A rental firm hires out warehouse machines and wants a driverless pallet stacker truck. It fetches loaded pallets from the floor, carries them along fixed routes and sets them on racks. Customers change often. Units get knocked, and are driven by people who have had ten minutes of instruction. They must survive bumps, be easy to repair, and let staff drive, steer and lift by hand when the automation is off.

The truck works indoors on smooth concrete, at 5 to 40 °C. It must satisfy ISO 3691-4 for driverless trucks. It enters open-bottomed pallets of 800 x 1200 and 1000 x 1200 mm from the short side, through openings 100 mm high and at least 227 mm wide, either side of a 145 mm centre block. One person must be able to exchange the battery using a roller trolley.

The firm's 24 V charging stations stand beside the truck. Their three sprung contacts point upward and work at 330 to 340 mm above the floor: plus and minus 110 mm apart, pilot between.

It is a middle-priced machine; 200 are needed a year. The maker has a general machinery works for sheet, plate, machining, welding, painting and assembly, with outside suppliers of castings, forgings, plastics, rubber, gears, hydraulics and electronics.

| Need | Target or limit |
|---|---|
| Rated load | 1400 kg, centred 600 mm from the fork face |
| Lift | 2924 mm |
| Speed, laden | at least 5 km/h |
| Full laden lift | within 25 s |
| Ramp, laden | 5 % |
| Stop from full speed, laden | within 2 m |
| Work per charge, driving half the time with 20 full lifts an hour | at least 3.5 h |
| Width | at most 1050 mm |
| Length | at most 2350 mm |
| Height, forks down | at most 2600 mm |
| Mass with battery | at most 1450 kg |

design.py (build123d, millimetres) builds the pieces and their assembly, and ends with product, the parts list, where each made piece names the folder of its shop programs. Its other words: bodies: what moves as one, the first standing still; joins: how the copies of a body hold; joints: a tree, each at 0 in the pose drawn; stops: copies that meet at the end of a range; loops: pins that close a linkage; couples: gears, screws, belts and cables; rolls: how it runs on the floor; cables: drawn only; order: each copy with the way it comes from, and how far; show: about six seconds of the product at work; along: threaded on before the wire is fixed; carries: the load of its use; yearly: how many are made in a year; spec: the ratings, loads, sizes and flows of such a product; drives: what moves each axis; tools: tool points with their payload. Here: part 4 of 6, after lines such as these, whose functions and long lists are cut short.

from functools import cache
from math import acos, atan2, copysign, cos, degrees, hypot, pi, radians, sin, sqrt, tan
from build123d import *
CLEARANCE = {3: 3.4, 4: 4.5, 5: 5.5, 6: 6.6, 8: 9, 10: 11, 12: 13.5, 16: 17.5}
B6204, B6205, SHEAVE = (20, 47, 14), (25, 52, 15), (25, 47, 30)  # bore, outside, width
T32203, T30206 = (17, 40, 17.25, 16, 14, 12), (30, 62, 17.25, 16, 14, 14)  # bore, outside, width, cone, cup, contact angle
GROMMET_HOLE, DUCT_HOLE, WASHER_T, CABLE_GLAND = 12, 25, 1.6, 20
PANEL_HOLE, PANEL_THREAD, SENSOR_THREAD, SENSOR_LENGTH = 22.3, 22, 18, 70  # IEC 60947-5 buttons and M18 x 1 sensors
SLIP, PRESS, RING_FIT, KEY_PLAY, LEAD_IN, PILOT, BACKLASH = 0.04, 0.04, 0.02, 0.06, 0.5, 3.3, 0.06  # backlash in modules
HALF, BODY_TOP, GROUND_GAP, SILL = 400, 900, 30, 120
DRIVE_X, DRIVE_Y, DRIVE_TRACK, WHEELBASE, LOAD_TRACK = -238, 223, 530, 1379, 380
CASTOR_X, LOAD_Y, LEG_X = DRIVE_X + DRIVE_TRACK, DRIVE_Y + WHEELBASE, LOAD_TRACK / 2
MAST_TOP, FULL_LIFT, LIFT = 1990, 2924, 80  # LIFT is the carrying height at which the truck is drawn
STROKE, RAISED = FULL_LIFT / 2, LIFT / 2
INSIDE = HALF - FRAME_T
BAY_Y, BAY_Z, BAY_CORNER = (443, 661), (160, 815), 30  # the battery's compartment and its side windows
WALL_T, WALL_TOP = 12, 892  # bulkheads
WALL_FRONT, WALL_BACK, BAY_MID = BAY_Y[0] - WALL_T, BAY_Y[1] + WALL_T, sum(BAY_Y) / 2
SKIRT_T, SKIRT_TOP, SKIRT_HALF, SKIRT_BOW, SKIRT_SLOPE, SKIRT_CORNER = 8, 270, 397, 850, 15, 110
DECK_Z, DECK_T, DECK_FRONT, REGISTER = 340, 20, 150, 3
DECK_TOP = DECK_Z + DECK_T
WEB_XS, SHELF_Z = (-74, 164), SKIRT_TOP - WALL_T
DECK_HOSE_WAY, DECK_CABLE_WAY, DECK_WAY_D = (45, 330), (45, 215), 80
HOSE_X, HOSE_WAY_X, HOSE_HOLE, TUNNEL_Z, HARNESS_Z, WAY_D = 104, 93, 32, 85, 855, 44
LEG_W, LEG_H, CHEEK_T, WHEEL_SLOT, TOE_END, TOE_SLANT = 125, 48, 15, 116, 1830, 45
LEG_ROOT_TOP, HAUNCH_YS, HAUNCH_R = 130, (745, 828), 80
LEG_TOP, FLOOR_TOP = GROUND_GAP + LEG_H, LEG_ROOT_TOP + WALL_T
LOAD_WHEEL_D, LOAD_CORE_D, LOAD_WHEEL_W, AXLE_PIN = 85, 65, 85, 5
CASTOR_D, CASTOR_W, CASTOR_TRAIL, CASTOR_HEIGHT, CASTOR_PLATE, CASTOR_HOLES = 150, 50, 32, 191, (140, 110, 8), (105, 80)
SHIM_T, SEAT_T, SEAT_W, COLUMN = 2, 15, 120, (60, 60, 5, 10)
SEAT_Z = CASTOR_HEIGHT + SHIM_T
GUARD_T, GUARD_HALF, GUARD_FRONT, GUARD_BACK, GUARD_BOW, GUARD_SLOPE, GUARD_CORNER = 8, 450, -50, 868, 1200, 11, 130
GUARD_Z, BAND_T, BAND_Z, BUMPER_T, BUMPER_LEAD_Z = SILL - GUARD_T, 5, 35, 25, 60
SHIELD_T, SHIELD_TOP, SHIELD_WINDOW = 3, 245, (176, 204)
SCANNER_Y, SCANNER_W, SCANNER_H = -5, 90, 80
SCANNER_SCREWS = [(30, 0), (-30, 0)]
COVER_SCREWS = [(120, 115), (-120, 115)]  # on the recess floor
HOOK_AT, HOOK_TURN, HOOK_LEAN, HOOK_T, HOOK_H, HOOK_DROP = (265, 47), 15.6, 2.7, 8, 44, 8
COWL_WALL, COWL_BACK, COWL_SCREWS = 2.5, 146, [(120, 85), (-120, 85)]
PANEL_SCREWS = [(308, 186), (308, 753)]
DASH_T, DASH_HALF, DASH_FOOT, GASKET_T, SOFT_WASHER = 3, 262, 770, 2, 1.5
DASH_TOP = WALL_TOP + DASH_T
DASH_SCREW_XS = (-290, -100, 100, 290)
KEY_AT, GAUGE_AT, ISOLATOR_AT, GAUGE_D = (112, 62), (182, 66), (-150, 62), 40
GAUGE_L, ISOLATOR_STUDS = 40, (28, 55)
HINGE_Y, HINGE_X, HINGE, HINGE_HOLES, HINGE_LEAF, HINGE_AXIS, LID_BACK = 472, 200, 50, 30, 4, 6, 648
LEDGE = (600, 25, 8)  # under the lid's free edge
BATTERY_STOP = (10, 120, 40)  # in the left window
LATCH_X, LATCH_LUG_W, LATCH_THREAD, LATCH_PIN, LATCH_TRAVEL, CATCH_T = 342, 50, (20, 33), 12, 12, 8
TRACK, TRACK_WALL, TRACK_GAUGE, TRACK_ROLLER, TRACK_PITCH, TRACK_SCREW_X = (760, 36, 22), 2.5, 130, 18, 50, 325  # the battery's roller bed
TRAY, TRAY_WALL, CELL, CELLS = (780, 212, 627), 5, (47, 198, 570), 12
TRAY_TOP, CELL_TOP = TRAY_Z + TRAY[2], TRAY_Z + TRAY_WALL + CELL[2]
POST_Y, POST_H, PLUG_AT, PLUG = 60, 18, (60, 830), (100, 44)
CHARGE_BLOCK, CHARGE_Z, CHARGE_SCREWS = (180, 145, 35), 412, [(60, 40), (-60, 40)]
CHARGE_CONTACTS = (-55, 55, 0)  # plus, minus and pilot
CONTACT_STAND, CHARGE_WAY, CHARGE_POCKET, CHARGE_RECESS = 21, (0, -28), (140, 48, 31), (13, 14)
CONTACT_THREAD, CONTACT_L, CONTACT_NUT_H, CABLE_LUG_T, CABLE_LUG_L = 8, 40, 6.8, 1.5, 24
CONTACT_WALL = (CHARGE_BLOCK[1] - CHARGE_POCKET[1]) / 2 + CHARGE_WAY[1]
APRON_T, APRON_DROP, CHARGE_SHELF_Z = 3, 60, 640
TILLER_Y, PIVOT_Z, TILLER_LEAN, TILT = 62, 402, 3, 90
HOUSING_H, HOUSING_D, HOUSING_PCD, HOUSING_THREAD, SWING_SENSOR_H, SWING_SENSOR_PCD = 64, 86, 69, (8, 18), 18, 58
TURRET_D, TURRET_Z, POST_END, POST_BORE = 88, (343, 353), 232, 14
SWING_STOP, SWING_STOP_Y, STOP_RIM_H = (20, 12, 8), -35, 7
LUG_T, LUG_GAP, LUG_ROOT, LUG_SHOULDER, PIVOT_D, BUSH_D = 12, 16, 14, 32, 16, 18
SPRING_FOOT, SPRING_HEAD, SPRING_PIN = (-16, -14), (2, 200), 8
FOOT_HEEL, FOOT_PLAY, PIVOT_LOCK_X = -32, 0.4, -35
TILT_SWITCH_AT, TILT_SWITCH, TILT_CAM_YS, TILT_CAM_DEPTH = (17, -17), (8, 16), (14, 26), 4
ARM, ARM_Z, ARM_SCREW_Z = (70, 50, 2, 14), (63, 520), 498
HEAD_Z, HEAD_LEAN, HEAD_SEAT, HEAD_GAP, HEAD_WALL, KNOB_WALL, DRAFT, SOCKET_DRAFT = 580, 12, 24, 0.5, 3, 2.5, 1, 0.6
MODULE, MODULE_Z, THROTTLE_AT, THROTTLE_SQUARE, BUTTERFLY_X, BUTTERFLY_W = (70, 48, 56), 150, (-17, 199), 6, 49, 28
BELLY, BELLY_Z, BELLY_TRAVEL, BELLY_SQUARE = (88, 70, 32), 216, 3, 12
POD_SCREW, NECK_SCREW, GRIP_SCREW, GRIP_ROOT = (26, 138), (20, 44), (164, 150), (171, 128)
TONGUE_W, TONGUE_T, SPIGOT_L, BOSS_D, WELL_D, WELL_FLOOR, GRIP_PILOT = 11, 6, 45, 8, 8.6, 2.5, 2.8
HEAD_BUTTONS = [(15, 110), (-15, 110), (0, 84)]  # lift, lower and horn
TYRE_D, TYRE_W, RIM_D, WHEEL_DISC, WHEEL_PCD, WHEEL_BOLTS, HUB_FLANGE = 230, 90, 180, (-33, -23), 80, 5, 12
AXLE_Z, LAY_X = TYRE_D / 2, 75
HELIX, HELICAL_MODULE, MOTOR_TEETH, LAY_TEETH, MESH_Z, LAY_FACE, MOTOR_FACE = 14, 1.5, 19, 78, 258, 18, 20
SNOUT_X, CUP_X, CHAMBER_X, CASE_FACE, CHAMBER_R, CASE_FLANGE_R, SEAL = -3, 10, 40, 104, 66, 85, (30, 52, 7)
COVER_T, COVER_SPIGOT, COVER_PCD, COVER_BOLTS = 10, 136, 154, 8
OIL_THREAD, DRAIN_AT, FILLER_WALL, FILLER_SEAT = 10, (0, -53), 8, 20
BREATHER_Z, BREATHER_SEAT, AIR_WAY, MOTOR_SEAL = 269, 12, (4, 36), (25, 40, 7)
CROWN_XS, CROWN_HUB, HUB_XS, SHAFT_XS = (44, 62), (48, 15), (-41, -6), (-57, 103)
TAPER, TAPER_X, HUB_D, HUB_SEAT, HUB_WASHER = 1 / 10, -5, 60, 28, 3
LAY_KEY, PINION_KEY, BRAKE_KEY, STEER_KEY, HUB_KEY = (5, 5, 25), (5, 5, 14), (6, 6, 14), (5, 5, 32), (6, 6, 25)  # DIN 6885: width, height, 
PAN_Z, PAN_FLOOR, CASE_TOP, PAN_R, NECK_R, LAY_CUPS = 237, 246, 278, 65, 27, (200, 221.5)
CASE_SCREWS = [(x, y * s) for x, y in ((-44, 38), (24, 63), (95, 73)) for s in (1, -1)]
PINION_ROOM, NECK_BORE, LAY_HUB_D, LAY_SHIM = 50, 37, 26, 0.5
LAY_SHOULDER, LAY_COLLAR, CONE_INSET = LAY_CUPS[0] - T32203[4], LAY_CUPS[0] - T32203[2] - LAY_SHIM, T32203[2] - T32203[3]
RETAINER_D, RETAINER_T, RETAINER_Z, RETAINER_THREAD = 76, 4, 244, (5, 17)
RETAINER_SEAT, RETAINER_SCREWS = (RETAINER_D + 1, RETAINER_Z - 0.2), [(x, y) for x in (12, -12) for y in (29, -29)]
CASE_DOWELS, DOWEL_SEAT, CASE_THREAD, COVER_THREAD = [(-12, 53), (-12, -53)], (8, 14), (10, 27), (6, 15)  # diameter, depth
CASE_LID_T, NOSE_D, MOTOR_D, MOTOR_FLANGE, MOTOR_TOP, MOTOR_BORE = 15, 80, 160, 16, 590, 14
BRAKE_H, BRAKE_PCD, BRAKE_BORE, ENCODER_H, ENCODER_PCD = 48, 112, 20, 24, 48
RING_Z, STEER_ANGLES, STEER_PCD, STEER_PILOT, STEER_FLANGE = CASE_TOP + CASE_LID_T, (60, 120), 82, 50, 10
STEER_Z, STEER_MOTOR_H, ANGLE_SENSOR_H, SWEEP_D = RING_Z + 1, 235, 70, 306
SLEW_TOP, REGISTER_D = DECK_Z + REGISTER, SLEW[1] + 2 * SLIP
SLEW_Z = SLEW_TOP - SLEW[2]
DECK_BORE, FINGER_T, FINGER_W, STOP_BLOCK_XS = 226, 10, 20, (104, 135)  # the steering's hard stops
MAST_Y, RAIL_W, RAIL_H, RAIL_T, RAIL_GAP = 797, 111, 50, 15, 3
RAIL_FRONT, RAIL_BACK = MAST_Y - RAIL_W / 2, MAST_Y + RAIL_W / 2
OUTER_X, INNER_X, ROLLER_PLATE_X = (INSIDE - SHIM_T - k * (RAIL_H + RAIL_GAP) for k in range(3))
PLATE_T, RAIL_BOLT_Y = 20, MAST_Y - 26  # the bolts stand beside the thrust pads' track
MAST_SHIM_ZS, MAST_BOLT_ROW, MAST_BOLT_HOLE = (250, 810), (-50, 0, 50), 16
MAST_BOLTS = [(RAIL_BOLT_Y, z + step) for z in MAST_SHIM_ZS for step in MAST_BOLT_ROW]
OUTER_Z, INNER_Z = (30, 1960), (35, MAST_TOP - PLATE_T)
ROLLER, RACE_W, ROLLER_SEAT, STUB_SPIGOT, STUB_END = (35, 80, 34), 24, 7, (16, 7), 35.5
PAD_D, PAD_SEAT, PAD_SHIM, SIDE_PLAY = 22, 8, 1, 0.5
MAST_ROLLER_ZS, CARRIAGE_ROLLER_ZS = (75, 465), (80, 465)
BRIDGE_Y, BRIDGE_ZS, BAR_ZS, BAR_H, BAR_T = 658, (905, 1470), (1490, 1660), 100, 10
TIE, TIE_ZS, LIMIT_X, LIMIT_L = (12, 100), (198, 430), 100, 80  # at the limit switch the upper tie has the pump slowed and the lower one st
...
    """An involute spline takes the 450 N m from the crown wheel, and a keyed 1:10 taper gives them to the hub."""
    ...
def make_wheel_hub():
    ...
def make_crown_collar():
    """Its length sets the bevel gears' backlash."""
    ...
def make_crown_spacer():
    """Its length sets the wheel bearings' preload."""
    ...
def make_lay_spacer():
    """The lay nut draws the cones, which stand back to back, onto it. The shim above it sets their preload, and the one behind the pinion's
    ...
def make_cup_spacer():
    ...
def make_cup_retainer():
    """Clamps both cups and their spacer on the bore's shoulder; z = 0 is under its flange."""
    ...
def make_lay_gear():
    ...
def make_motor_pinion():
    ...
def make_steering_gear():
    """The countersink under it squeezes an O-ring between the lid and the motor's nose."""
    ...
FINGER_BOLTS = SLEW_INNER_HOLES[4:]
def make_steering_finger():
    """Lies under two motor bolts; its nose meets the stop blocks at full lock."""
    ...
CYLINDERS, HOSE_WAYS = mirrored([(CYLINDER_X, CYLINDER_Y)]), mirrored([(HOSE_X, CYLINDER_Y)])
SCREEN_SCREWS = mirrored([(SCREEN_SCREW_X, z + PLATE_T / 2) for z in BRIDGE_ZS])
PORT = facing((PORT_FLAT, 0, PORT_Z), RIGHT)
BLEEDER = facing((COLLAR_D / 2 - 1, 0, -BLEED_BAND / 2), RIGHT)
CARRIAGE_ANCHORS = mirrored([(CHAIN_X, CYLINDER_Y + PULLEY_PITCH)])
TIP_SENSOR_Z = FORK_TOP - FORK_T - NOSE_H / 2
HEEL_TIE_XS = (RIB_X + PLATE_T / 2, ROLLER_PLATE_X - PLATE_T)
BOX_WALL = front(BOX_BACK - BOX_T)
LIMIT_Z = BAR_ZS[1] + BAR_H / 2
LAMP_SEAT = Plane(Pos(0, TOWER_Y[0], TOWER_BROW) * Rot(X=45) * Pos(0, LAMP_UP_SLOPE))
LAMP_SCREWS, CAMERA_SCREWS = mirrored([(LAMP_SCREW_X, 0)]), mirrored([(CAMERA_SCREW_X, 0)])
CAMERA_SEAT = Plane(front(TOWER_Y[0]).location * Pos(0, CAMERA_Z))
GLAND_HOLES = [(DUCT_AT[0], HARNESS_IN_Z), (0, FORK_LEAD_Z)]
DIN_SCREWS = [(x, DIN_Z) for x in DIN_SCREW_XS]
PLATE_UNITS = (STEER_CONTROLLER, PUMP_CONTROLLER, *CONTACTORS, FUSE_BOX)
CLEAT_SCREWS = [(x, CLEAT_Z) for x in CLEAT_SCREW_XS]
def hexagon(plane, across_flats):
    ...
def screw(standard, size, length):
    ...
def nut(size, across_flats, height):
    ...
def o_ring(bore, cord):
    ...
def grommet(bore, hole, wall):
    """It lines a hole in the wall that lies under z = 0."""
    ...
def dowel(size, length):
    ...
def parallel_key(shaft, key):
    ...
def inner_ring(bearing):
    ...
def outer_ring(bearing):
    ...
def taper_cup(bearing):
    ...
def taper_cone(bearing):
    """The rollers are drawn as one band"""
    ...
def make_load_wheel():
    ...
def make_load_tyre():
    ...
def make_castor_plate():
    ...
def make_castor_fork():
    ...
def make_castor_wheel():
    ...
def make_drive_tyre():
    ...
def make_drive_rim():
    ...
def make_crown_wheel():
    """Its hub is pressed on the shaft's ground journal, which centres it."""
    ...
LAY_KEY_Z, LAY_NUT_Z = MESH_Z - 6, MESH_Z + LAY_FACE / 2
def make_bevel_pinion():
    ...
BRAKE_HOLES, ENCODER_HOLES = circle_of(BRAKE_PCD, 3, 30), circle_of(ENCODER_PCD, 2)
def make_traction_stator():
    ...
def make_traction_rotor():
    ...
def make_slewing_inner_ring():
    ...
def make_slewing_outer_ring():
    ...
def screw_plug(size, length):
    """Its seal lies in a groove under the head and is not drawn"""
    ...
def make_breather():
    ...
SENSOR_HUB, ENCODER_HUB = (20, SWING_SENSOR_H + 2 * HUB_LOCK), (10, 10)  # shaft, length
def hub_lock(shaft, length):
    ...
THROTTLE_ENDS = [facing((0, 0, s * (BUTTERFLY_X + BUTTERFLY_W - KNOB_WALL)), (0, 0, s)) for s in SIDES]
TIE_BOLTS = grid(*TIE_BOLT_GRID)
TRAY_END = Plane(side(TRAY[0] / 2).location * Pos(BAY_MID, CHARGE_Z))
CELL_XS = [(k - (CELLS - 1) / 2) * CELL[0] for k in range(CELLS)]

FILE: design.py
def terminal(device, name):
    """The plane at a terminal's foot, in the unit's own frame."""
    (_, height, depth), (x, y) = device[1], device[2][name]
    if y in (TOP, BOTTOM):
        way = 1 if y == TOP else -1
        return facing((x, way * height / 2, TERMINAL_DEPTH), (0, way, 0))
    return facing((x, y, depth), UP)


def cased(device, fins=0, on_rail=False):
    """A housed electrical unit on z = 0, with two ears or a TH 35 rail clip."""
    width, height, depth = device[1]
    with BuildPart() as case:
        extrude(window(plan(3 if on_rail else 0), span(width), span(height), 4), depth - (3 if on_rail else 0))
        chamfer(case.edges().group_by(Axis.Z)[-1], 2)
        if on_rail:
            extrude(outline(side(), mirrored([(15, 0), (15, DIN_H - 1), (17.5, DIN_H - 1), (17.5, DIN_H)])), width, both=True, mode=CUT)
        else:
            extrude(window(plan(), span(width + 2 * EAR), span(height - 12), 4), EAR_T)
            rounds(plan(), ears(((0, 0), device[1])), CLEARANCE[5], EAR_T, CUT)
        if fins:
            with Locations((0, 0, depth)), GridLocations(width / (fins + 1), 0, fins, 1):
                Box(width / (fins + 1) - 4, height, 20, mode=CUT)
        for name in device[2]:
            rounds(terminal(device, name), CENTRE, 14, TERMINAL_H)
    return case.part


def make_junction_box():
    with BuildPart() as box:
        add(cased(JUNCTION_BOX))
        rounds(plan(), CENTRE, CABLE_GLAND, TERMINAL_H, CUT)
        holes(plan(JUNCTION_BOX[1][2]), CENTRE, CABLE_GLAND, TERMINAL_H)
    return box.part


def make_din_rail():
    with BuildPart() as rail:
        extrude(strip(side(DIN_X[0]), [(-17.5, DIN_H - 1), (-13.5, DIN_H - 1), (-13.5, 0), (13.5, 0), (13.5, DIN_H - 1), (17.5, DIN_H - 1)], 1), DIN_X[1] - DIN_X[0])
        rounds(plan(), [(x, 0) for x in DIN_SCREW_XS], CLEARANCE[5], 1, CUT)
    return rail.part


def make_standoff():
    with BuildPart() as standoff:
        extrude(hexagon(plan(), 5.5), STANDOFF)
        rounds(plan(-BOX_T), CENTRE, 3, BOX_T)
        holes(plan(STANDOFF), CENTRE, 3, 7)
    return standoff.part


def make_floor_scanner():
    with BuildPart() as scanner:
        extrude(outline(plan(), mirrored([(SCANNER_W / 2, -SCANNER_W / 2, 30), (SCANNER_W / 2, SCANNER_W / 2, 6)])), 42)
        revolve(half_section([(0, 42), (30, 42), (41, 70), (43, 70), (43, SCANNER_H, 3), (0, SCANNER_H)]))
        extrude(window(front(-SCANNER_W / 2), span(32), (12, 32), 2), -1, mode=CUT)
        rounds(plan(), SCANNER_SCREWS, 5, 11, CUT)
    return scanner.part


def make_bumper():
    with BuildPart() as bumper:
        extrude(strip(plan(BAND_Z), GUARD_PATH, 8 - BUMPER_T), SILL - BAND_Z)
        extrude(strip(plan(BAND_Z + 8), GUARD_PATH, -BUMPER_T), 36)
        extrude(window(front(GUARD_FRONT - 3), span(84), (84, 112), 4), BUMPER_T, mode=CUT)
    return bumper.part


SCREEN_CLAMPS = grid(SCREEN_CUTOUT[0] - 21, 120)


def make_touch_screen():
    with BuildPart() as panel:
        extrude(window(plan(), span(SCREEN_BEZEL[0]), span(SCREEN_BEZEL[1]), 6), BEZEL_T)
        chamfer(panel.edges().group_by(Axis.Z)[-1], 2)
        extrude(window(plan(BEZEL_T), span(SCREEN_GLASS[0] + 12), span(SCREEN_GLASS[1] + 16), 2), -3, mode=CUT)
        extrude(window(plan(), span(SCREEN_CUTOUT[0] - 1), span(SCREEN_CUTOUT[1] - 1), 3), -SCREEN_DEPTH)
        rounds(plan(-SCREEN_DEPTH), SCREEN_CLAMPS, 4, 10, CUT)
    return panel.part


def make_screen_glass():
    with BuildPart() as glass:
        extrude(window(plan(BEZEL_T - 3), span(SCREEN_GLASS[0]), span(SCREEN_GLASS[1])), 2)
    return glass.part


def make_screen_clamp():
    with BuildPart() as clamp:
        extrude(strip(front(), [(-7, 0), (12, 0), (12, BOX_COVER_T - SCREEN_DEPTH)], 3), 8, both=True)
        rounds(plan(), CENTRE, CLEARANCE[4], 3, CUT)
    return clamp.part


STEM_SOCKET = plan(STEM_GRIP - STEM_L)


def panel_device(head):
    """A lamp, button or aerial on an M22 x 1.5 stem."""
    return turned([(0, -STEM_L), (PANEL_THREAD / 2, -STEM_L), (PANEL_THREAD / 2, 0), *head])


def make_stop_button():
    return panel_device([(15, 0), (15, 11), (11, 11), (11, 20), (20, 20), (20, 35, 6), (0, 39)])


def make_side_lamp():
    return panel_device([(20, 0), (20, 30, 17), (0, 30)])


def make_beacon():
    return panel_device([(36, 0), (36, 45), (33, 47), (33, 145, 20), (0, 145)])


def make_antenna():
    return panel_device([(15, 0), (14, 14), (5, 24), (4, 70), (2, 74), (1.5, 215), (0, 215)])


def make_key_switch():
    with BuildPart() as switch:
        add(panel_device([(15, 0), (14, 12), (0, 12)]))
        extrude(outline(side(), mirrored([(5, 12), (11, 22, 3), (11, 36, 5)])), 1.5, both=True)
    return switch.part


def make_isolator_knob():
    return panel_device([(15, 0), (15, 8), (8, 8), (8, 16), (20, 16), (20, 28, 5), (0, 30)])


def make_isolator():
    with BuildPart() as switch:
        extrude(window(STEM_SOCKET, span(50), span(56), 5), -50 - STEM_GRIP)
        holes(STEM_SOCKET, CENTRE, PANEL_THREAD, STEM_GRIP)
        rounds(side(25), [(v, -ISOLATOR_STUDS[1]) for v in span(ISOLATOR_STUDS[0])], 14, TERMINAL_H)
    return switch.part


def make_stop_contacts():
    with BuildPart() as contacts:
        extrude(window(STEM_SOCKET, span(30), span(38), 2), STEM_L - STEM_GRIP - CONTACT_DEPTH)
        holes(STEM_SOCKET, CENTRE, PANEL_THREAD, STEM_GRIP)
    return contacts.part


def make_gauge():
    return turned([(0, -GAUGE_L), (GAUGE_D / 2, -GAUGE_L), (GAUGE_D / 2, 0), (24, 0), (23, 8), (19, 8), (19, 6), (0, 6)])


def make_camera():
    with BuildPart() as camera:
        extrude(window(plan(), span(CAMERA_BEZEL[0]), span(CAMERA_BEZEL[1]), 10), CAMERA_BEZEL[2])
        extrude(window(plan(), span(CAMERA_CUTOUT[0] - 1), span(CAMERA_CUTOUT[1] - 1), 3), -CAMERA_DEPTH)
        holes(plan(CAMERA_BEZEL[2]), mirrored([(0, 0), (48, 0)]), 22, 3)
        rounds(plan(), CAMERA_SCREWS, CLEARANCE[4], CAMERA_BEZEL[2], CUT)
    return camera.part


def make_spot_lamp():
    radius, half = LAMP_D / 2, LAMP_L / 2
    with BuildPart() as lamp:
        revolve(half_section([(0, -half), (radius - 10, -half, 4), (radius - 2, -8), (radius - 2, half - 12), (radius, half - 12), (radius, half - 4), (0, half - 4)]))
        rounds(side(-radius - 2), CENTRE, 18, LAMP_D + 4)
        for s in SIDES:
            holes(facing((s * (radius + 2), 0, 0), (s, 0, 0)), CENTRE, 6, 12)
    return lamp.part


def make_spot_lens():
    return turned([(0, LAMP_L / 2 - 4), (LAMP_D / 2 - 3, LAMP_L / 2 - 4), (LAMP_D / 2 - 3, LAMP_L / 2), (18, LAMP_L / 2 + 7, 40), (0, LAMP_L / 2 + 7)])


def make_lidar():
    with BuildPart() as lidar:
        extrude(window(plan(), span(LIDAR_W), span(LIDAR_W), 6), LIDAR_BODY)
        chamfer(lidar.edges().group_by(Axis.Z)[-1], 4)
        rounds(plan(), grid(LIDAR_HOLES, LIDAR_HOLES), 5, 10, CUT)
    return lidar.part


def make_lidar_head():
    return turned([(0, LIDAR_BODY), (46, LIDAR_BODY), (43, PILLAR_L - 6, 5), (0, PILLAR_L - 6)])


def hinge_leaf(way):
    """The fixed leaf lies toward -y and carries the pin and the outer knuckles."""
    with BuildPart() as leaf:
        extrude(window(plan(-HINGE_AXIS), span(HINGE), (0, way * HINGE / 2)), HINGE_LEAF)
        rounds(side(-HINGE / 2), CENTRE, 2 * HINGE_AXIS - 0.2, HINGE)
        for start, length in [(-10.05, 20.1)] if way < 0 else [(-HINGE / 2, 15), (10, 15)]:
            rounds(side(start), CENTRE, 2 * HINGE_AXIS + 1, length, CUT)
        rounds(side(-HINGE / 2), CENTRE, 6 if way < 0 else 6.04, HINGE, Mode.ADD if way < 0 else CUT)
        rounds(plan(-HINGE_AXIS), [(x, way * HINGE_HOLES / 2) for x in span(HINGE_HOLES)], CLEARANCE[5], HINGE_LEAF, CUT)
    return leaf.part


def make_charge_contact():
    shank = CONTACT_THREAD / 2
    return turned([(0, -CONTACT_L), (shank, -CONTACT_L), (shank, 0), (12, 0), (12, 3), (11, 4), (0, 4)])

def make_cable_lug():
    with BuildPart() as lug:
        extrude(outline(plan(), mirrored([(3, -14), (8, -5), (8, 8, 7)])), CABLE_LUG_T)
        rounds(front(-CABLE_LUG_L / 2), [(0, CABLE_LUG_T / 2)], 8, CABLE_LUG_L / 2)
        rounds(plan(), CENTRE, CONTACT_THREAD + 0.4, CABLE_LUG_T, CUT)
    return lug.part


# ---------------------------------------------------------------- where each copy stands
def on(face, spots):
    seat = face.location if isinstance(face, Plane) else face
    return [seat * Pos(*spot) for spot in spots]


def under(place):
    return place * Rot(X=180)


def on_flanks(x, spots):
    """Facing outward at (y, z), first on the right and then on the left."""
    return [Plane(origin=(s * x, *spot), x_dir=UP, z_dir=(s, 0, 0)).location for s in SIDES for spot in spots]


def in_wells(seat, spots):
    return on(TILLER * HEAD * seat.offset(WELL_FLOOR).location, spots)


def both_hands(x, y, z):
    return [Pos(x, y, z), Pos(-x, y, z) * Rot(Z=180)]


CASTOR, SWING = Pos(CASTOR_X, DRIVE_Y), Pos(0, TILLER_Y)
LOAD_AXLES = on_flanks(LEG_X, [(LOAD_Y, LOAD_WHEEL_D / 2)])
LOAD_BEARINGS = [axle * Rot(X=turn) * Pos(Z=LOAD_WHEEL_W / 2 - B6204[2]) for axle in LOAD_AXLES for turn in (0, 180)]
WHEEL_SHAFT, LAY_SHAFT, MOTOR_SHAFT = DRIVE * AXLE.location, DRIVE * LAY.location, DRIVE * Rot(Z=180 / MOTOR_TEETH)
WHEEL_BEARINGS = [WHEEL_SHAFT * Pos(Z=CUP_X), under(WHEEL_SHAFT * Pos(Z=CASE_FACE))]
LAY_BEARINGS = [under(LAY_SHAFT * Pos(Z=LAY_CUPS[0])), LAY_SHAFT * Pos(Z=LAY_CUPS[1])]
STEER_SEATS = [shaft * Pos(Z=DECK_TOP) for shaft in STEER_SHAFTS]
RAMS = [place * Rot(Z=180) for place in both_hands(CYLINDER_X, CYLINDER_Y, FOOT_TOP)]
COLLARS = [ram * Pos(Z=GLAND_Z) * Rot(Z=-s * BLEED_TURN) for ram, s in zip(RAMS, SIDES)]
PULLEYS = [facing((x, PULLEY_Y, PULLEY_Z + RAISED), (x, 0, 0)).location for x in PULLEY_XS]
PULLEY_LUGS = [Pos(x, PULLEY_Y, PULLEY_Z + RAISED) for middle in PULLEY_XS for x in span(PULLEY_SPAN - PULLEY_LUG_T, middle)]
PULLEY_BEARINGS = [pulley * Pos(Z=-SHEAVE[2] / 2) for pulley in PULLEYS]
STUBS = on_flanks(INNER_X, [(MAST_Y, z + RAISED) for z in MAST_ROLLER_ZS]) + on_flanks(ROLLER_PLATE_X, [(MAST_Y, z + LIFT) for z in CARRIAGE_ROLLER_ZS])
CARRIAGE_TIE_TOP, LIMIT_Y = CARRIAGE_TIE_ZS[1] + PLATE_T + LIFT, BRIDGE_Y + LIMIT_L
ANCHORS = on(plan(BRIDGE_ZS[1] + PLATE_T), mirrored([(CHAIN_X, CYLINDER_Y)])) + on(plan(CARRIAGE_TIE_TOP), CARRIAGE_ANCHORS)
PLATE_FACE = front(WALL_FRONT - BOARD_PLATE_T)
HINGES = [Pos(s * HINGE_X, HINGE_Y, DASH_TOP + HINGE_AXIS) for s in SIDES]
SENSOR_SEAT, ENCODER_SEAT = under(SWING * Pos(Z=SHELF_Z)), DRIVE * Pos(Z=MOTOR_TOP + BRAKE_H + 2)
TILT_SEAT = TILLER * side(LUG_GAP / 2).location * Pos(*TILT_SWITCH_AT)
POST_BEARINGS = [under(SWING * Pos(Z=SKIRT_TOP + B6205[2])), SWING * Pos(Z=SKIRT_TOP + HOUSING_H - B6205[2])]
STRUT = TILLER * Pos(0, *SPRING_FOOT) * Rot(X=-degrees(atan2(SPRING_HEAD[0] - SPRING_FOOT[0], SPRING_HEAD[1] - SPRING_FOOT[1])))
THROTTLE = TILLER * HEAD * side().location * Pos(*THROTTLE_AT)
SCREEN_SEAT = front(BOX_FRONT).location * Pos(0, SCREEN_Z)
CLAMPS = [under(SCREEN_SEAT * Pos(x, y, -SCREEN_DEPTH)) * Rot(Z=0 if x > 0 else 180) for x, y in SCREEN_CLAMPS]
SPOT = Pos(LAMP_SEAT.offset(LAMP_STAND).origin) * Rot(X=90 + LAMP_DIP)
LIDAR_BASE = Pos(0, LIDAR_Y, LIDAR_SEAT_Z + LIDAR_PLATE[2])
TENSIONER, LATCH = Pos(*TENSIONER_AT, BRIDGE_ZS[1] + PLATE_T), Pos(LATCH_X, BAY_MID, BAY_Z[1] + WALL_T)
JUNCTION, BLOCK_SEAT = Pos(*JUNCTION_BOX[0], CARRIAGE_TIE_TOP), TRAY_END.offset(APRON_T)
CONTACTS = [BLOCK_SEAT.location * place for place in on(front(-CHARGE_BLOCK[1] / 2), [(x, CONTACT_STAND) for x in CHARGE_CONTACTS])]
CONTACT_NUTS = [contact * Pos(Z=-CONTACT_WALL) * Rot(Y=180) for contact in CONTACTS]
BUTTONS = in_wells(BUTTON_SEAT, HEAD_BUTTONS)

PLACES = {
    # chassis
    "Front bulkhead": [Pos(Y=WALL_FRONT)],
    "Rear bulkhead": [Pos(Y=BAY_Y[1])],
    "Right frame": [Pos(X=INSIDE)],
    "Left frame": [Pos(X=-INSIDE)],
    "Battery floor": [Pos(0, BAY_MID, FLOOR_TOP)],
    "Skirt": [Pos()],
    "Deck": [Pos(Z=DECK_TOP)],
    "Drive plate": [Pos(Z=DECK_TOP)],
    "Web": [Pos(X=x) for x in WEB_XS],
    "Tiller shelf": [Pos(Z=SKIRT_TOP)],
    "Castor seat": [CASTOR * Pos(Z=SEAT_Z)],
    "Castor column": [CASTOR * Pos(Z=SEAT_Z + SEAT_T)],
    "Panel lug": [Pos(s * (SKIRT_HALF - SKIRT_T / 2), *PANEL_SCREWS[1]) for s in SIDES],
    "Leg": [Pos(X=s * LEG_X) for s in SIDES],
    "Toe": [Pos(s * LEG_X, 0, LEG_TOP - LEG_H / 2) for s in SIDES],
    "Wheel cheek": [Pos(x, LOAD_Y) for s in SIDES for x in span(LEG_W - CHEEK_T, s * LEG_X)],
    "Lid ledge": [Pos(0, BAY_Y[1] - LEDGE[1] / 2, WALL_TOP - LEDGE[2] / 2)],
    "Encoder shelf": [Pos()],
    "Wall grommet": on(front(WALL_FRONT), FRONT_WAYS) + on(front(BAY_Y[1]), REAR_WAYS),
    "Deck grommet": on(plan(DECK_TOP), [DECK_HOSE_WAY, DECK_CABLE_WAY]),
    # idle wheels
    "Load wheel": LOAD_AXLES,
    "Load tyre": LOAD_AXLES,
    "Load bearing outer": LOAD_BEARINGS,
    "Load bearing inner": LOAD_BEARINGS,
    "Load spacer": LOAD_AXLES,
    "String guard": [axle * Rot(X=turn) * Pos(Z=LOAD_WHEEL_W / 2) for axle in LOAD_AXLES for turn in (0, 180)],
    "Load axle": LOAD_AXLES,
    "Axle pin": [Pos(s * (LEG_X + (LEG_W - CHEEK_T) / 2), LOAD_Y, LEG_TOP - 56) for s in SIDES],
    "Castor shim": [CASTOR * Pos(Z=CASTOR_HEIGHT)],
    "Castor plate": [CASTOR],
    "Castor fork": [CASTOR],
    "Castor wheel": [CASTOR * side().location * Pos(CASTOR_TRAIL, CASTOR_D / 2)],
    "Castor bolt": on(under(CASTOR * Pos(Z=CASTOR_HEIGHT - CASTOR_PLATE[2])), grid(*CASTOR_HOLES)),
    # gearbox and drive wheel
    "Gear case": [DRIVE],
    "Bevel pinion": [under(LAY_SHAFT * Pos(Z=AXLE_Z))],
    "Crown wheel": [WHEEL_SHAFT * Pos(Z=LAY_X)],
    "Lay cup": LAY_BEARINGS,
    "Lay cone": LAY_BEARINGS,
    "Lay spacer": [LAY_SHAFT * Pos(Z=LAY_CUPS[0] - CONE_INSET)],
    "Lay shim": [LAY_SHAFT * Pos(Z=z) for z in (LAY_COLLAR, LAY_CUPS[1] + CONE_INSET - LAY_SHIM)],
    "Cup spacer": [LAY_SHAFT * Pos(Z=LAY_CUPS[0])],
    "Cup retainer": [LAY_SHAFT * Pos(Z=RETAINER_Z)],
    "Retainer screw": on(LAY_SHAFT * Pos(Z=RETAINER_Z + RETAINER_T), RETAINER_SCREWS),
    "Lay key": [LAY_SHAFT * Pos(Z=LAY_KEY_Z) * Rot(Z=turn) for turn in (0, 180)],
    "Lay gear": [LAY_SHAFT * Pos(Z=MESH_Z)],
    "Lay nut": [LAY_SHAFT * Pos(Z=LAY_NUT_Z)],
    "Wheel shaft": [WHEEL_SHAFT],
    "Crown collar": [WHEEL_SHAFT * Pos(Z=CUP_X + T30206[2])],
    "Crown spacer": [WHEEL_SHAFT * Pos(Z=CROWN_XS[1] + CROWN_HUB[1])],
    "Wheel cup": WHEEL_BEARINGS,
    "Wheel cone": WHEEL_BEARINGS,
    "Shaft seal": [WHEEL_SHAFT * Pos(Z=SNOUT_X)],
    "Case cover": [WHEEL_SHAFT * Pos(Z=CASE_FACE)],
    "Cover ring": [WHEEL_SHAFT * Pos(Z=CASE_FACE - COVER_T / 2)],
    "Cover bolt": on(WHEEL_SHAFT * Pos(Z=CASE_FACE + COVER_T), COVER_HOLES),
    "Oil plug": [WHEEL_SHAFT * Pos(*DRAIN_AT, CASE_FACE + COVER_T), DRIVE * FILLER.location],
    "Breather": [DRIVE * BREATHER.location],
    "Hub key": [WHEEL_SHAFT * Pos(Z=HUB_KEY_X)],
    "Wheel hub": [WHEEL_SHAFT],
    "Hub washer": [under(WHEEL_SHAFT * Pos(Z=HUB_XS[0]))],
    "Hub nut": [under(WHEEL_SHAFT * Pos(Z=HUB_XS[0] - HUB_WASHER))],
    "Drive rim": [WHEEL_SHAFT],
    "Drive tyre": [WHEEL_SHAFT],
    "Wheel bolt": on(under(WHEEL_SHAFT * Pos(Z=WHEEL_DISC[0])), WHEEL_HOLES),
    "Case dowel": on(DRIVE * Pos(Z=CASE_TOP - 11), CASE_DOWELS),
    "Case lid": [DRIVE * Pos(Z=CASE_TOP)],
    "Lid bolt": on(DRIVE * Pos(Z=RING_Z), CASE_SCREWS),
    # steering, motor and brake
    "Nose ring": [DRIVE * Pos(Z=RING_Z + 0.85)],
    "Steering gear": [DRIVE * Pos(Z=RING_Z)],
    "Slewing inner ring": [DRIVE * Pos(Z=SLEW_Z)],
    "Slewing outer ring": [DRIVE * Pos(Z=SLEW_Z)],
    "Slewing bolt": on(DRIVE * Pos(Z=DECK_TOP), SLEW_OUTER_HOLES),
    "Traction stator": [DRIVE],
    "Traction rotor": [MOTOR_SHAFT],
    "Motor seal": [DRIVE * Pos(Z=CASE_TOP)],
    "Motor pinion": [MOTOR_SHAFT * Pos(Z=MESH_Z)],
    "Motor bolt": on(DRIVE * Pos(Z=SLEW_TOP + MOTOR_FLANGE), [spot for spot in SLEW_INNER_HOLES if spot not in FINGER_BOLTS]),
    "Steering finger": [DRIVE * Pos(Z=SLEW_TOP + MOTOR_FLANGE)],
    "Finger bolt": on(DRIVE * Pos(Z=SLEW_TOP + MOTOR_FLANGE + FINGER_T), FINGER_BOLTS),
    "Stop block": on(DRIVE * Pos(Z=DECK_TOP), mirrored([(sum(STOP_BLOCK_XS) / 2, FINGER_W)])),
    "Brake body": [DRIVE * Pos(Z=MOTOR_TOP)],
    "Brake disc": [MOTOR_SHAFT * Pos(Z=MOTOR_TOP)],
    "Brake screw": on(DRIVE * Pos(Z=MOTOR_TOP + BRAKE_H), BRAKE_HOLES),
    "Speed encoder": [DRIVE * Pos(Z=MOTOR_TOP + BRAKE_H)],
    "Encoder hub": [ENCODER_SEAT],
    "Encoder lock": [ENCODER_SEAT * hub_lock(*ENCODER_HUB).location],
    "Encoder screw": on(DRIVE * Pos(Z=MOTOR_TOP + BRAKE_H + 4), ENCODER_HOLES),
    "Steering motor": STEER_SEATS[:1],
    "Steering shaft": STEER_SEATS[:1],
    "Angle sensor": STEER_SEATS[1:],
    "Angle shaft": STEER_SEATS[1:],
    "Steering screw": [place for seat in STEER_SEATS for place in on(seat * Pos(Z=STEER_FLANGE), STEER_HOLES)],
    "Steering pinion": [shaft * Pos(Z=STEER_Z) for shaft in STEER_SHAFTS],
    "Pinion washer": [under(shaft * Pos(Z=STEER_Z)) for shaft in STEER_SHAFTS],
    "Pinion screw": [under(shaft * Pos(Z=STEER_Z - 2)) for shaft in STEER_SHAFTS],
    # outer mast
    "Right outer rail": [Pos(OUTER_X, MAST_Y) * Rot(Z=90)],
    "Left outer rail": [Pos(-OUTER_X, MAST_Y) * Rot(Z=-90)],
    "Mast foot": [Pos(Z=LEG_ROOT_TOP)],
    "Bridge": [Pos(Z=z) for z in BRIDGE_ZS],
    "Anchor bar": [Pos(Z=BAR_ZS[0])],
    "Bridge bar": [Pos(Z=BAR_ZS[1])],
    "Cable duct": [Pos(*DUCT_AT, BRIDGE_ZS[0] + PLATE_T)],
    "Wire guard": [Pos(*WIRE_AT, BRIDGE_ZS[0] + PLATE_T)],
    "Mast shim": [Pos(s * (OUTER_X + SHIM_T / 2), RAIL_BOLT_Y, z) for s in SIDES for z in MAST_SHIM_ZS],
    "Mast bolt": on_flanks(HALF, MAST_BOLTS),
    "Mast screen": [Pos(Y=BRIDGE_Y)],
    "Screen washer": on(front(BRIDGE_Y - SCREEN_T), SCREEN_SCREWS),
    "Screen screw": on(front(BRIDGE_Y - SCREEN_T - WASHER_T), SCREEN_SCREWS),
    "Duct grommet": [under(Pos(*DUCT_AT, BRIDGE_ZS[0])), Pos(*DUCT_AT, BRIDGE_ZS[1] + PLATE_T), Pos(*LINK_WAY, FOOT_TOP)],
    "Hose grommet": on(plan(FOOT_TOP), HOSE_WAYS),
    "Height encoder": on(plan(ENCODER_SHELF_TOP), HEIGHT_ENCODER[:1]),
    "Height encoder screw": on(plan(ENCODER_SHELF_TOP + EAR_T), ears(HEIGHT_ENCODER)),
    "Mast encoder": on(plan(FOOT_TOP), MAST_ENCODER[:1]),
    "Mast encoder screw": on(plan(FOOT_TOP + EAR_T), ears(MAST_ENCODER)),
    "Tensioner": [TENSIONER],
    "Tensioner rod": [TENSIONER],
    "Limit switch": [facing((LIMIT_X, LIMIT_Y, LIMIT_Z), BACK).location],
    "Limit nut": [facing((LIMIT_X, BRIDGE_Y + BAR_T, LIMIT_Z), BACK).location],
    # cylinders
    "Cylinder base": RAMS,
    "Cylinder tube": [ram * Pos(Z=BASE_H) for ram in RAMS],
    "Cylinder collar": COLLARS,
    "Bleed plug": [collar * BLEEDER.location for collar in COLLARS],
    "Gland": [ram * Pos(Z=GLAND_Z) for ram in RAMS],
    "Gland ring": [ram * Pos(Z=GLAND_Z + GLAND_RING_Z) for ram in RAMS],
    "Rod seal": [under(ram * Pos(Z=GLAND_Z + ROD_SEAL_Z + 8)) for ram in RAMS],
    "Rod wiper": [ram * Pos(Z=GLAND_Z + GLAND_L + GLAND_HEAD - 5) for ram in RAMS],
    "Lift rod": [ram * Pos(Z=ROD_Z + RAISED) for ram in RAMS],
    "Rod guide": [ram * Pos(Z=ROD_Z + RAISED - GUIDE_H) for ram in RAMS],
    "Guide screw": [under(ram * Pos(Z=ROD_Z + RAISED - GUIDE_H / 2)) for ram in RAMS],
    "Foot screw": [under(ram * Pos(Z=-PLATE_T)) for ram in RAMS],
    "Rod screw": on(plan(MAST_TOP + RAISED), CYLINDERS),
    "Burst valve": [ram * PORT.location for ram in RAMS],
    # inner mast, rollers and chains
    "Inner rail": [place * Rot(Z=90) for place in both_hands(INNER_X, MAST_Y, RAISED)],
    "Inner tie": [Pos(0, RAIL_FRONT + RAIL_T / 2, z + RAISED) for z in TIE_ZS],
    "Top plate": [Pos(Z=INNER_Z[1] + RAISED)],
    "Wire end": [under(Pos(*WIRE_AT, INNER_Z[1] + RAISED)), under(Pos(*HEIGHT_ENCODER[0], CARRIAGE_TIE_ZS[0] + LIFT))],
    "Pulley lug": PULLEY_LUGS,
    "Pulley": PULLEYS[:2],
    "Lead pulley": PULLEYS[2:],
    "Pulley bearing outer": PULLEY_BEARINGS,
    "Pulley bearing inner": PULLEY_BEARINGS,
    "Pulley shim": [pulley * Rot(X=turn) * Pos(Z=SHEAVE[2] / 2) for pulley in PULLEYS for turn in (0, 180)],
    "Pulley pin": [pulley * Pos(Z=-PULLEY_SPAN / 2) for pulley in PULLEYS],
    "Pulley circlip": [pulley * Pos(Z=PULLEY_SPAN / 2 + PULLEY_PLAY) for pulley in PULLEYS],
    "Pin lock": [lug * front(-PULLEY_PIN_D / 2 - 20).location for lug in PULLEY_LUGS],
    "Roller stub": STUBS,
    "Thrust pad": [stub * Pos(Z=STUB_END - PAD_SEAT + PAD_SHIM) for stub in STUBS],
    "Pad shim": [stub * Pos(Z=STUB_END - PAD_SEAT) for stub in STUBS],
    "Mast roller": [stub * Pos(Z=ROLLER_SEAT) for stub in STUBS],
    "Roller race": [stub * Pos(Z=ROLLER_SEAT) for stub in STUBS],
    "Roller circlip": [stub * Pos(Z=ROLLER_SEAT + RACE_W) for stub in STUBS],
    "Chain end": ANCHORS,
    "Anchor nut": ANCHORS,
    "Adjusting nut": [under(anchor * Pos(Z=-PLATE_T)) for anchor in ANCHORS],
    "Lock nut": [under(anchor * Pos(Z=-PLATE_T - NUT_H)) for anchor in ANCHORS],
    # carriage
    "Carriage plate": [Pos(0, FORK_FACE, LIFT)],
    "Roller plate": [Pos(s * (ROLLER_PLATE_X - PLATE_T / 2), 0, LIFT) for s in SIDES],
    "Carriage tie": [Pos(Z=z + LIFT) for z in CARRIAGE_TIE_ZS],
    "Carriage rib": [Pos(s * RIB_X, 0, LIFT) for s in SIDES],
    "Heel rib": [Pos(s * RIB_X, 0, LIFT) for s in SIDES],
    "Heel tie": [Pos(s * sum(HEEL_TIE_XS) / 2, CARRIAGE_Y - PLATE_T / 2, FORK_TOP - FORK_T / 2 + LIFT) for s in SIDES],
    "Fork": [Pos(s * LEG_X, FORK_FACE, FORK_TOP + LIFT) for s in SIDES],
    "Heel bar": [Pos(x, FORK_FACE, FORK_FOOT + HEEL_BAR[2] / 2 + LIFT) for s in SIDES for x in span(FORK_THROAT + HEEL_BAR[0], s * LEG_X)],
    "Fork tip": [Pos(s * LEG_X, FORK_FACE + FORK_L, FORK_TOP + LIFT) for s in SIDES],
    "Fork nose": [Pos(s * LEG_X, FORK_FACE + FORK_L, TIP_SENSOR_Z + LIFT) for s in SIDES],
    "Lead tube": on(front(LEAD_TUBE_END), mirrored([(LEAD_TUBE_X, LEAD_TUBE_Z + LIFT)])),
    "Tube grommet": [facing((s * LEAD_TUBE_X, y, LEAD_TUBE_Z + LIFT), way).location for y, way in ((CARRIAGE_Y, FRONT), (LEAD_TUBE_END, BACK)) for s in SIDES],
    "Tip sensor": [facing((s * LEG_X, FORK_FACE + FORK_L - 1, TIP_SENSOR_Z + LIFT), BACK).location for s in SIDES],
    "Pallet sensor": [facing((0, FORK_FACE - 1, PALLET_SENSOR_Z + LIFT), BACK).location],
    "Tip nut": on(front(FORK_FACE + FORK_L - 2 - NOSE_T), mirrored([(LEG_X, TIP_SENSOR_Z + LIFT)])),
    "Pallet nut": on(front(CARRIAGE_Y), [(0, PALLET_SENSOR_Z + LIFT)]),
    "Junction box": [JUNCTION],
    "Junction gland": [under(JUNCTION)],
    "Junction screw": on(plan(CARRIAGE_TIE_TOP + EAR_T), ears(JUNCTION_BOX)),
    # hydraulic pack and electrics
    "Manifold": [Pos(*PACK_AT, MANIFOLD_Z)],
    "Pump motor": [Pos(*PACK_AT, MANIFOLD_Z)],
    "Oil tank": [Pos(*PACK_AT, MANIFOLD_Z)],
    "Tie bolt": on(Pos(*PACK_AT, MANIFOLD_Z + MANIFOLD[2] + PUMP_FLANGE), TIE_BOLTS),
    "Pack mount": on(front(WALL_FRONT), PACK_SCREWS),
    "Pack bolt": on(front(WALL_FRONT - PACK_MOUNT - MANIFOLD[1]), PACK_SCREWS),
    "Controller plate": [Pos(Y=WALL_FRONT)],
    "Plate bolt": on(PLATE_FACE, BOARD_PLATE_SCREWS),
    "Inverter": on(PLATE_FACE, INVERTER[:1]),
    "Steering controller": on(PLATE_FACE, STEER_CONTROLLER[:1]),
    "Pump controller": on(PLATE_FACE, PUMP_CONTROLLER[:1]),
    "Converter": on(plan(DECK_TOP), CONVERTER[:1]),
    "Contactor": on(PLATE_FACE, [at for at, *_ in CONTACTORS]),
    "Fuse box": on(PLATE_FACE, FUSE_BOX[:1]),
    "Inverter screw": on(PLATE_FACE.offset(EAR_T), ears(INVERTER)),
    "Unit screw": on(PLATE_FACE.offset(EAR_T), ears(*PLATE_UNITS)),
    "Lead cleat": [Pos(0, PLATE_FACE.origin.Y - TERMINAL_DEPTH, CLEAT_Z) * Rot(X=turn) for turn in (0, 180)],
    "Cleat screw": on(PLATE_FACE.offset(2 * TERMINAL_DEPTH), CLEAT_SCREWS),
    "Horn": on(plan(DECK_TOP), HORN[:1]),
    "Input module": on(plan(DECK_TOP), IO_MODULE[:1]),
    "Deck screw": on(plan(DECK_TOP + EAR_T), ears(HORN, IO_MODULE, CONVERTER)),
    "Battery socket": on(front(WALL_FRONT), [PLUG_AT]),
    "Battery plug": on(front(WALL_FRONT), [PLUG_AT]),
    "Socket screw": on(front(WALL_FRONT - EAR_T), ears((PLUG_AT, PLUG))),
    # battery
    "Battery tray": [Pos()],
    "Cell": [Pos(x, BAY_MID, CELL_TOP) for x in CELL_XS],
    "Cell link": [Pos(x + CELL[0] / 2, BAY_MID - POST_Y * (-1) ** k, CELL_TOP + POST_H) for k, x in enumerate(CELL_XS[:-1])],
    "Post fuse": [Pos(CELL_XS[0], BAY_MID + POST_Y, CELL_TOP + POST_H)],
    "Battery stop": [Pos(-(TRAY[0] + BATTERY_STOP[0]) / 2, BAY_MID, BAY_Z[0])],
    "Roller track": [Pos(0, y, FLOOR_TOP) for y in span(TRACK_GAUGE, BAY_MID)],
    "Track screw": on(Pos(0, BAY_MID, FLOOR_TOP + TRACK_WALL), TRACK_SCREWS),
    "Latch lug": [LATCH * Pos(Z=-WALL_T)],
    "Latch body": [LATCH],
    "Latch pin": [LATCH],
    "Charge contactor": on(plan(CHARGE_SHELF_Z), CHARGE_CONTACTOR[:1]),
    "Shelf screw": on(plan(CHARGE_SHELF_Z + EAR_T), ears(CHARGE_CONTACTOR)),
    "Charging apron": [TRAY_END.location],
    "Charging block": [BLOCK_SEAT.location],
    "Charge contact": CONTACTS,
    "Contact nut": CONTACT_NUTS,
    "Cable lug": [place * Pos(Z=CONTACT_NUT_H) for place in CONTACT_NUTS],
    "Lug nut": [place * Pos(Z=CONTACT_NUT_H + CABLE_LUG_T) for place in CONTACT_NUTS],
    "Block washer": on(BLOCK_SEAT.offset(CHARGE_BLOCK[2] - CHARGE_RECESS[1]), CHARGE_SCREWS),
    "Block screw": on(BLOCK_SEAT.offset(CHARGE_BLOCK[2] - CHARGE_RECESS[1] + WASHER_T), CHARGE_SCREWS),
    # dash and covers
    "Dash": [Pos()],
    "Dash screw": on(plan(DASH_TOP), [(x, WALL_FRONT + WALL_T / 2) for x in DASH_SCREW_XS]),
    "Key switch": on(DASH_FACE, [KEY_AT]),
    "Isolator knob": on(DASH_FACE, [ISOLATOR_AT]),
    "Isolator": on(DASH_FACE, [ISOLATOR_AT]),
    "Dash nut": [under(place) for place in on(DASH_FACE.offset(-DASH_T), [KEY_AT, ISOLATOR_AT])],
    "Gauge": on(DASH_FACE, [GAUGE_AT]),
    "Gauge nut": [under(place) for place in on(DASH_FACE.offset(-DASH_T), [GAUGE_AT])],
    "Cover nut": [under(place) for place in on(DASH_FACE.offset(-DASH_T), COVER_SCREWS)],
    "Dash gasket": [DASH_FACE.location],
    "Front cover": [Pos()],
    "Cover hook": [Pos(s * HOOK_AT[0], HOOK_AT[1], SKIRT_TOP) * Rot(Z=s * HOOK_TURN) for s in SIDES],
    "Cover washer": on(DASH_PLANE, COVER_SCREWS),
    "Cover screw": on(DASH_PLANE.offset(SOFT_WASHER), COVER_SCREWS),
    "Right panel": [Pos(X=SKIRT_HALF)],
    "Left panel": [Pos(X=-SKIRT_HALF)],
    "Panel screw": on_flanks(HALF, PANEL_SCREWS),
    "Battery lid": [Pos(Z=WALL_TOP)],
    "Fixed leaf": HINGES,
    "Lid leaf": HINGES,
    "Hinge screw": on(plan(DASH_TOP + HINGE_LEAF), DASH_HINGE_HOLES),
    "Leaf screw": on(plan(DASH_TOP + HINGE_LEAF), LID_HINGE_HOLES),
    "Hinge nut": [under(place) for place in on(plan(WALL_TOP), DASH_HINGE_HOLES)],
    "Leaf nut": [under(place) for place in on(plan(WALL_TOP), LID_HINGE_HOLES)],
    "Cowl": [Pos()],
    "Cowl screw": [under(place) for place in on(plan(SHELF_Z), COWL_SCREWS)],
    # guard
    "Guard plate": [Pos(Z=GUARD_Z)],
    "Guard band": [Pos()],
    "Scanner shield": [Pos()],
    "Shield cap": [Pos(Z=SHIELD_TOP)],
    "Bumper": [Pos()],
    "Guard bolt": [under(place) for place in on(plan(GUARD_Z), GUARD_SCREWS)],
    "Floor scanner": [Pos(0, SCANNER_Y, SILL)],
    "Scanner screw": on(under(Pos(0, SCANNER_Y, GUARD_Z)), SCANNER_SCREWS),
    # tiller
    "Tiller housing": [SWING * Pos(Z=SKIRT_TOP)],
    "Housing bolt": on(SENSOR_SEAT, HOUSING_HOLES),
    "Post bearing outer": POST_BEARINGS,
    "Post bearing inner": POST_BEARINGS,
    "Tiller post": [SWING],
    "Swing stop": [under(SWING * Pos(0, SWING_STOP_Y, TURRET_Z[0]))],
    "Post circlip": [under(SWING * Pos(Z=SKIRT_TOP))],
    "Swing sensor": [SENSOR_SEAT],
    "Sensor hub": [SENSOR_SEAT],
    "Sensor lock": [SENSOR_SEAT * hub_lock(*SENSOR_HUB).location],
    "Sensor screw": on(under(SWING * Pos(Z=SHELF_Z - SWING_SENSOR_H)), SWING_SENSOR_HOLES),
    "Tiller lug": [TILLER * Pos(X=-(LUG_GAP + LUG_T) / 2)],

    "Switch lug": [TILLER * Pos(X=(LUG_GAP + LUG_T) / 2)],
    "Pivot bush": [TILLER * side(x - LUG_T / 2).location for x in span(LUG_GAP + LUG_T)],
    "Anchor pin": on(TILLER * side(-20).location, [SPRING_FOOT]),
    "Pivot pin": [TILLER * side(-50).location],
    "Pivot lock": [under(TILLER * Pos(PIVOT_LOCK_X, 0, -PIVOT_D / 2 - 20))],
    "Spring pin": on(TILLER * side(-ARM[0] / 2).location, [SPRING_HEAD]),
    "Spring rod": [STRUT],
    "Spring tube": [STRUT],
    "Tiller foot": [TILLER],
    "Tiller arm": [TILLER],
    "Tilt switch": [TILT_SEAT * Pos(Z=LUG_T - FOOT_PLAY)],
    "Tilt nut": [under(TILT_SEAT)],
    "Tiller yoke": [TILLER * HEAD],
    "Front shell": [TILLER * HEAD],
    "Rear shell": [TILLER * HEAD],
    "Head button": BUTTONS,
    "Button cap": BUTTONS,
    "Button nut": [under(button * Pos(Z=-WELL_FLOOR)) for button in BUTTONS],
    "Head screw": [*in_wells(PARTING, mirrored([POD_SCREW])), *in_wells(TONGUE_FACE, mirrored([NECK_SCREW]))],
    "Grip screw": in_wells(TONGUE_FACE, mirrored([GRIP_SCREW])),
    "Arm screw": [TILLER * seat.location for seat in ARM_SCREWS],
    "Tiller module": [TILLER * HEAD],
    "Throttle shaft": [THROTTLE],
    "Belly plunger": [TILLER * HEAD],
    "Module screw": in_wells(MODULE_SCREW, CENTRE),
    "Right butterfly": [THROTTLE * Pos(Z=BUTTERFLY_X)],
    "Left butterfly": [THROTTLE * Pos(Z=-BUTTERFLY_X)],
    "Butterfly screw": [THROTTLE * end.offset(KNOB_WALL).location for end in THROTTLE_ENDS],
    "Belly button": [TILLER * HEAD * Pos(Z=BELLY_Z)],
    # control box
    "Right bracket": [Pos()],
    "Left bracket": [Pos()],
    "Bracket bolt": on_flanks(OUTER_X + BRACKET_T, BRACKET_BOLTS),
    "Box frame": [Pos()],
    "Box cheek": [Pos(X=s * (BOX_HALF - BOX_COVER_T - BOX_T / 2)) for s in SIDES],
    "Box grommet": on(BOX_WALL, [(LIMIT_X, LIMIT_Z)]),
    "Box washer": on(BOX_WALL, mirrored(BOX_BOLTS)),
    "Box bolt": on(BOX_WALL.offset(WASHER_T), mirrored(BOX_BOLTS)),
    "Harness gland": on(BOX_WALL, GLAND_HOLES[:1]),
    "Lead gland": [*on(BOX_WALL, GLAND_HOLES[1:]), JUNCTION * Pos(Z=JUNCTION_BOX[1][2])],
    "Box cover": [Pos()],
    "Box screw": on_flanks(BOX_HALF, BOX_COVER_SCREWS),
    "Computer": on(BOX_WALL, COMPUTER[:1]),
    "Computer screw": on(BOX_WALL.offset(EAR_T), ears(COMPUTER)),
    "Din rail": on(BOX_WALL, [(0, DIN_Z)]),
    "Rail screw": on(BOX_WALL.offset(1), DIN_SCREWS),
    "Safety controller": on(BOX_WALL, SAFETY_CONTROLLER[:1]),
    "Ethernet switch": on(BOX_WALL, ETHERNET_SWITCH[:1]),
    "Standoff": on(BOX_WALL, grid(*BOARD_HOLES, BOARD_AT)),
    "Signal board": on(BOX_WALL.offset(STANDOFF), [BOARD_AT]),
    "Board screw": on(BOX_WALL.offset(STANDOFF + BOARD[2]), grid(*BOARD_HOLES, BOARD_AT)),
    "Touch screen": [SCREEN_SEAT],
    "Screen glass": [SCREEN_SEAT],
    "Screen clamp": CLAMPS,
    "Clamp screw": [clamp * Pos(Z=3) for clamp in CLAMPS],
    "Stop button": on_flanks(BOX_HALF, [STOP_BUTTON_AT]),
    "Stop contacts": on_flanks(BOX_HALF, [STOP_BUTTON_AT]),
    "Side lamp": on_flanks(BOX_HALF, [SIDE_LAMP_AT]),
    "Side nut": [under(place) for place in on_flanks(BOX_HALF - BOX_COVER_T, [STOP_BUTTON_AT, SIDE_LAMP_AT])],
    "Beacon": on(plan(BOX_Z[1]), mirrored([BEACON_AT])),
    "Antenna": on(plan(BOX_Z[1]), [ANTENNA_AT]),
    "Roof nut": [under(place) for place in on(plan(BOX_Z[1] - BOX_T), [*mirrored([BEACON_AT]), ANTENNA_AT])],
    # sensor tower
    "Tower floor": [Pos(Z=BOX_Z[1])],
    "Tower side": [Pos(X=x) for x in span(2 * TOWER_HALF - TOWER_T)],
    "Tower hood": [Pos()],
    "Tower screw": [under(place) for place in on(plan(BOX_Z[1] - BOX_T), TOWER_SCREWS)],
    "Tower grommet": [under(Pos(*TOWER_WAY, BOX_Z[1] - BOX_T))],
    "Camera nut": [under(place) for place in on(CAMERA_SEAT.offset(-TOWER_T), CAMERA_SCREWS)],
    "Lamp nut": [under(place) for place in on(LAMP_SEAT.offset(-TOWER_T), LAMP_SCREWS)],
    "Camera": [CAMERA_SEAT.location],
    "Camera screw": on(CAMERA_SEAT.offset(CAMERA_BEZEL[2]), CAMERA_SCREWS),
    "Lamp grommet": on(LAMP_SEAT, [LAMP_WAY]),
    "Lamp bracket": [LAMP_SEAT.location],
    "Lamp screw": on(LAMP_SEAT.offset(TOWER_T), LAMP_SCREWS),
    "Spot lamp": [SPOT],
    "Spot lens": [SPOT],
    "Lamp pivot": [SPOT * place for place in on_flanks(LAMP_D / 2 + 2 + TOWER_T, CENTRE)],
    "Lidar post": [Pos(0, LIDAR_Y, TOWER_TOP)],
    "Lidar seat": [Pos(0, LIDAR_Y, LIDAR_SEAT_Z)],
    "Lidar": [LIDAR_BASE],
    "Lidar head": [LIDAR_BASE],
    "Lidar screw": on(under(Pos(0, LIDAR_Y, LIDAR_SEAT_Z)), grid(LIDAR_HOLES, LIDAR_HOLES)),
    "Guard pillar": on(LIDAR_BASE, grid(*PILLAR_GRID)),
    "Pillar screw": on(under(Pos(0, LIDAR_Y, LIDAR_SEAT_Z)), grid(*PILLAR_GRID)),
    "Lidar cap": [LIDAR_BASE * Pos(Z=PILLAR_L)],
    "Cap screw": on(LIDAR_BASE * Pos(Z=PILLAR_L + LIDAR_PLATE[2]), grid(*PILLAR_GRID)),
}


def copies(name, piece):
    return [place * piece for place in PLACES[name]]


if __name__ == "__main__":
    assembly = Compound(children=[
        *copies("Front bulkhead", make_front_bulkhead()),  # Front bulkhead
        *copies("Rear bulkhead", make_rear_bulkhead()),  # Rear bulkhead
        *copies("Right frame", make_right_frame()),  # Right frame
        *copies("Left frame", make_left_frame()),  # Left frame
        *copies("Battery floor", make_battery_floor()),  # Battery floor
        *copies("Skirt", make_skirt()),  # Skirt
        *copies("Deck", make_deck()),  # Deck
        *copies("Drive plate", make_drive_plate()),  # Drive plate
        *copies("Web", make_web()),  # Web
        *copies("Tiller shelf", make_tiller_shelf()),  # Tiller shelf
        *copies("Castor seat", make_castor_seat()),  # Castor seat
        *copies("Castor column", make_castor_column()),  # Castor column
        *copies("Panel lug", make_panel_lug()),  # Panel lug
        *copies("Leg", make_leg()),  # Leg
        *copies("Toe", make_toe()),  # Toe
        *copies("Wheel cheek", make_wheel_cheek()),  # Wheel cheek
        *copies("Lid ledge", make_lid_ledge()),  # Lid ledge
        *copies("Encoder shelf", make_encoder_shelf()),  # Encoder shelf
        *copies("Wall grommet", grommet(WAY_D - 6, WAY_D, WALL_T)),  # Wall grommet
        *copies("Deck grommet", grommet(DECK_WAY_D - 6, DECK_WAY_D, DECK_T)),  # Deck grommet
        *copies("Load wheel", make_load_wheel()),  # Load wheel
        *copies("Load tyre", make_load_tyre()),  # Load tyre
        *copies("Load bearing outer", outer_ring(B6204)),  # Load bearing outer
        *copies("Load bearing inner", inner_ring(B6204)),  # Load bearing inner
        *copies("Load spacer", make_load_spacer()),  # Load spacer
        *copies("String guard", make_string_guard()),  # String guard
        *copies("Load axle", make_load_axle()),  # Load axle
        *copies("Axle pin", ring(3, AXLE_PIN, 55)),  # Axle pin
        *copies("Castor shim", make_castor_shim()),  # Castor shim
        *copies("Castor plate", make_castor_plate()),  # Castor plate
        *copies("Castor fork", make_castor_fork()),  # Castor fork
        *copies("Castor wheel", make_castor_wheel()),  # Castor wheel
        *copies("Castor bolt", screw("ISO4762", 10, 25)),  # Castor bolt
        *copies("Gear case", make_gear_case()),  # Gear case
        *copies("Bevel pinion", make_bevel_pinion()),  # Bevel pinion
        *copies("Crown wheel", make_crown_wheel()),  # Crown wheel
        *copies("Lay cup", taper_cup(T32203)),  # Lay cup
        *copies("Lay cone", taper_cone(T32203)),  # Lay cone
        *copies("Lay spacer", make_lay_spacer()),  # Lay spacer
        *copies("Lay shim", ring(17.1, 24, LAY_SHIM)),  # Lay shim
        *copies("Cup spacer", make_cup_spacer()),  # Cup spacer
        *copies("Cup retainer", make_cup_retainer()),  # Cup retainer
        *copies("Retainer screw", screw("ISO10642", 5, 16)),  # Retainer screw
        *copies("Lay key", parallel_key(T32203[0], LAY_KEY)),  # Lay key
        *copies("Lay gear", make_lay_gear()),  # Lay gear
        *copies("Lay nut", nut(16, 24, 8)),  # Lay nut
        *copies("Wheel shaft", make_wheel_shaft()),  # Wheel shaft
        *copies("Crown collar", make_crown_collar()),  # Crown collar
        *copies("Crown spacer", make_crown_spacer()),  # Crown spacer
        *copies("Wheel cup", taper_cup(T30206)),  # Wheel cup
        *copies("Wheel cone", taper_cone(T30206)),  # Wheel cone
        *copies("Shaft seal", ring(SEAL[0], SEAL[1] + SLIP, SEAL[2])),  # Shaft seal
        *copies("Case cover", make_case_cover()),  # Case cover
        *copies("Cover ring", o_ring(131, 3)),  # Cover ring
        *copies("Cover bolt", screw("ISO4762", 6, 20)),  # Cover bolt
        *copies("Oil plug", screw_plug(OIL_THREAD, 8)),  # Oil plug
        *copies("Breather", make_breather()),  # Breather
        *copies("Hub key", parallel_key(HUB_SEAT, HUB_KEY)),  # Hub key
        *copies("Wheel hub", make_wheel_hub()),  # Wheel hub
        *copies("Hub washer", ring(21, 37, HUB_WASHER)),  # Hub washer
        *copies("Hub nut", nut(20, 30, 10)),  # Hub nut
        *copies("Drive rim", make_drive_rim()),  # Drive rim
        *copies("Drive tyre", make_drive_tyre()),  # Drive tyre
        *copies("Wheel bolt", screw("ISO4762", 10, 20)),  # Wheel bolt
        *copies("Case dowel", dowel(8, 40)),  # Case dowel
        *copies("Case lid", make_case_lid()),  # Case lid
        *copies("Lid bolt", screw("ISO10642", 10, 35)),  # Lid bolt
        *copies("Nose ring", o_ring(NOSE_D, 2)),  # Nose ring
        *copies("Steering gear", make_steering_gear()),  # Steering gear
        *copies("Slewing inner ring", make_slewing_inner_ring()),  # Slewing inner ring
        *copies("Slewing outer ring", make_slewing_outer_ring()),  # Slewing outer ring
        *copies("Slewing bolt", screw("ISO4762", 10, 40)),  # Slewing bolt
        *copies("Traction stator", make_traction_stator()),  # Traction stator
        *copies("Traction rotor", make_traction_rotor()),  # Traction rotor
        *copies("Motor seal", ring(MOTOR_SEAL[0], MOTOR_SEAL[1] + SLIP, MOTOR_SEAL[2])),  # Motor seal
        *copies("Motor pinion", make_motor_pinion()),  # Motor pinion
        *copies("Motor bolt", screw("ISO4762", 10, 80)),  # Motor bolt
        *copies("Steering finger", make_steering_finger()),  # Steering finger
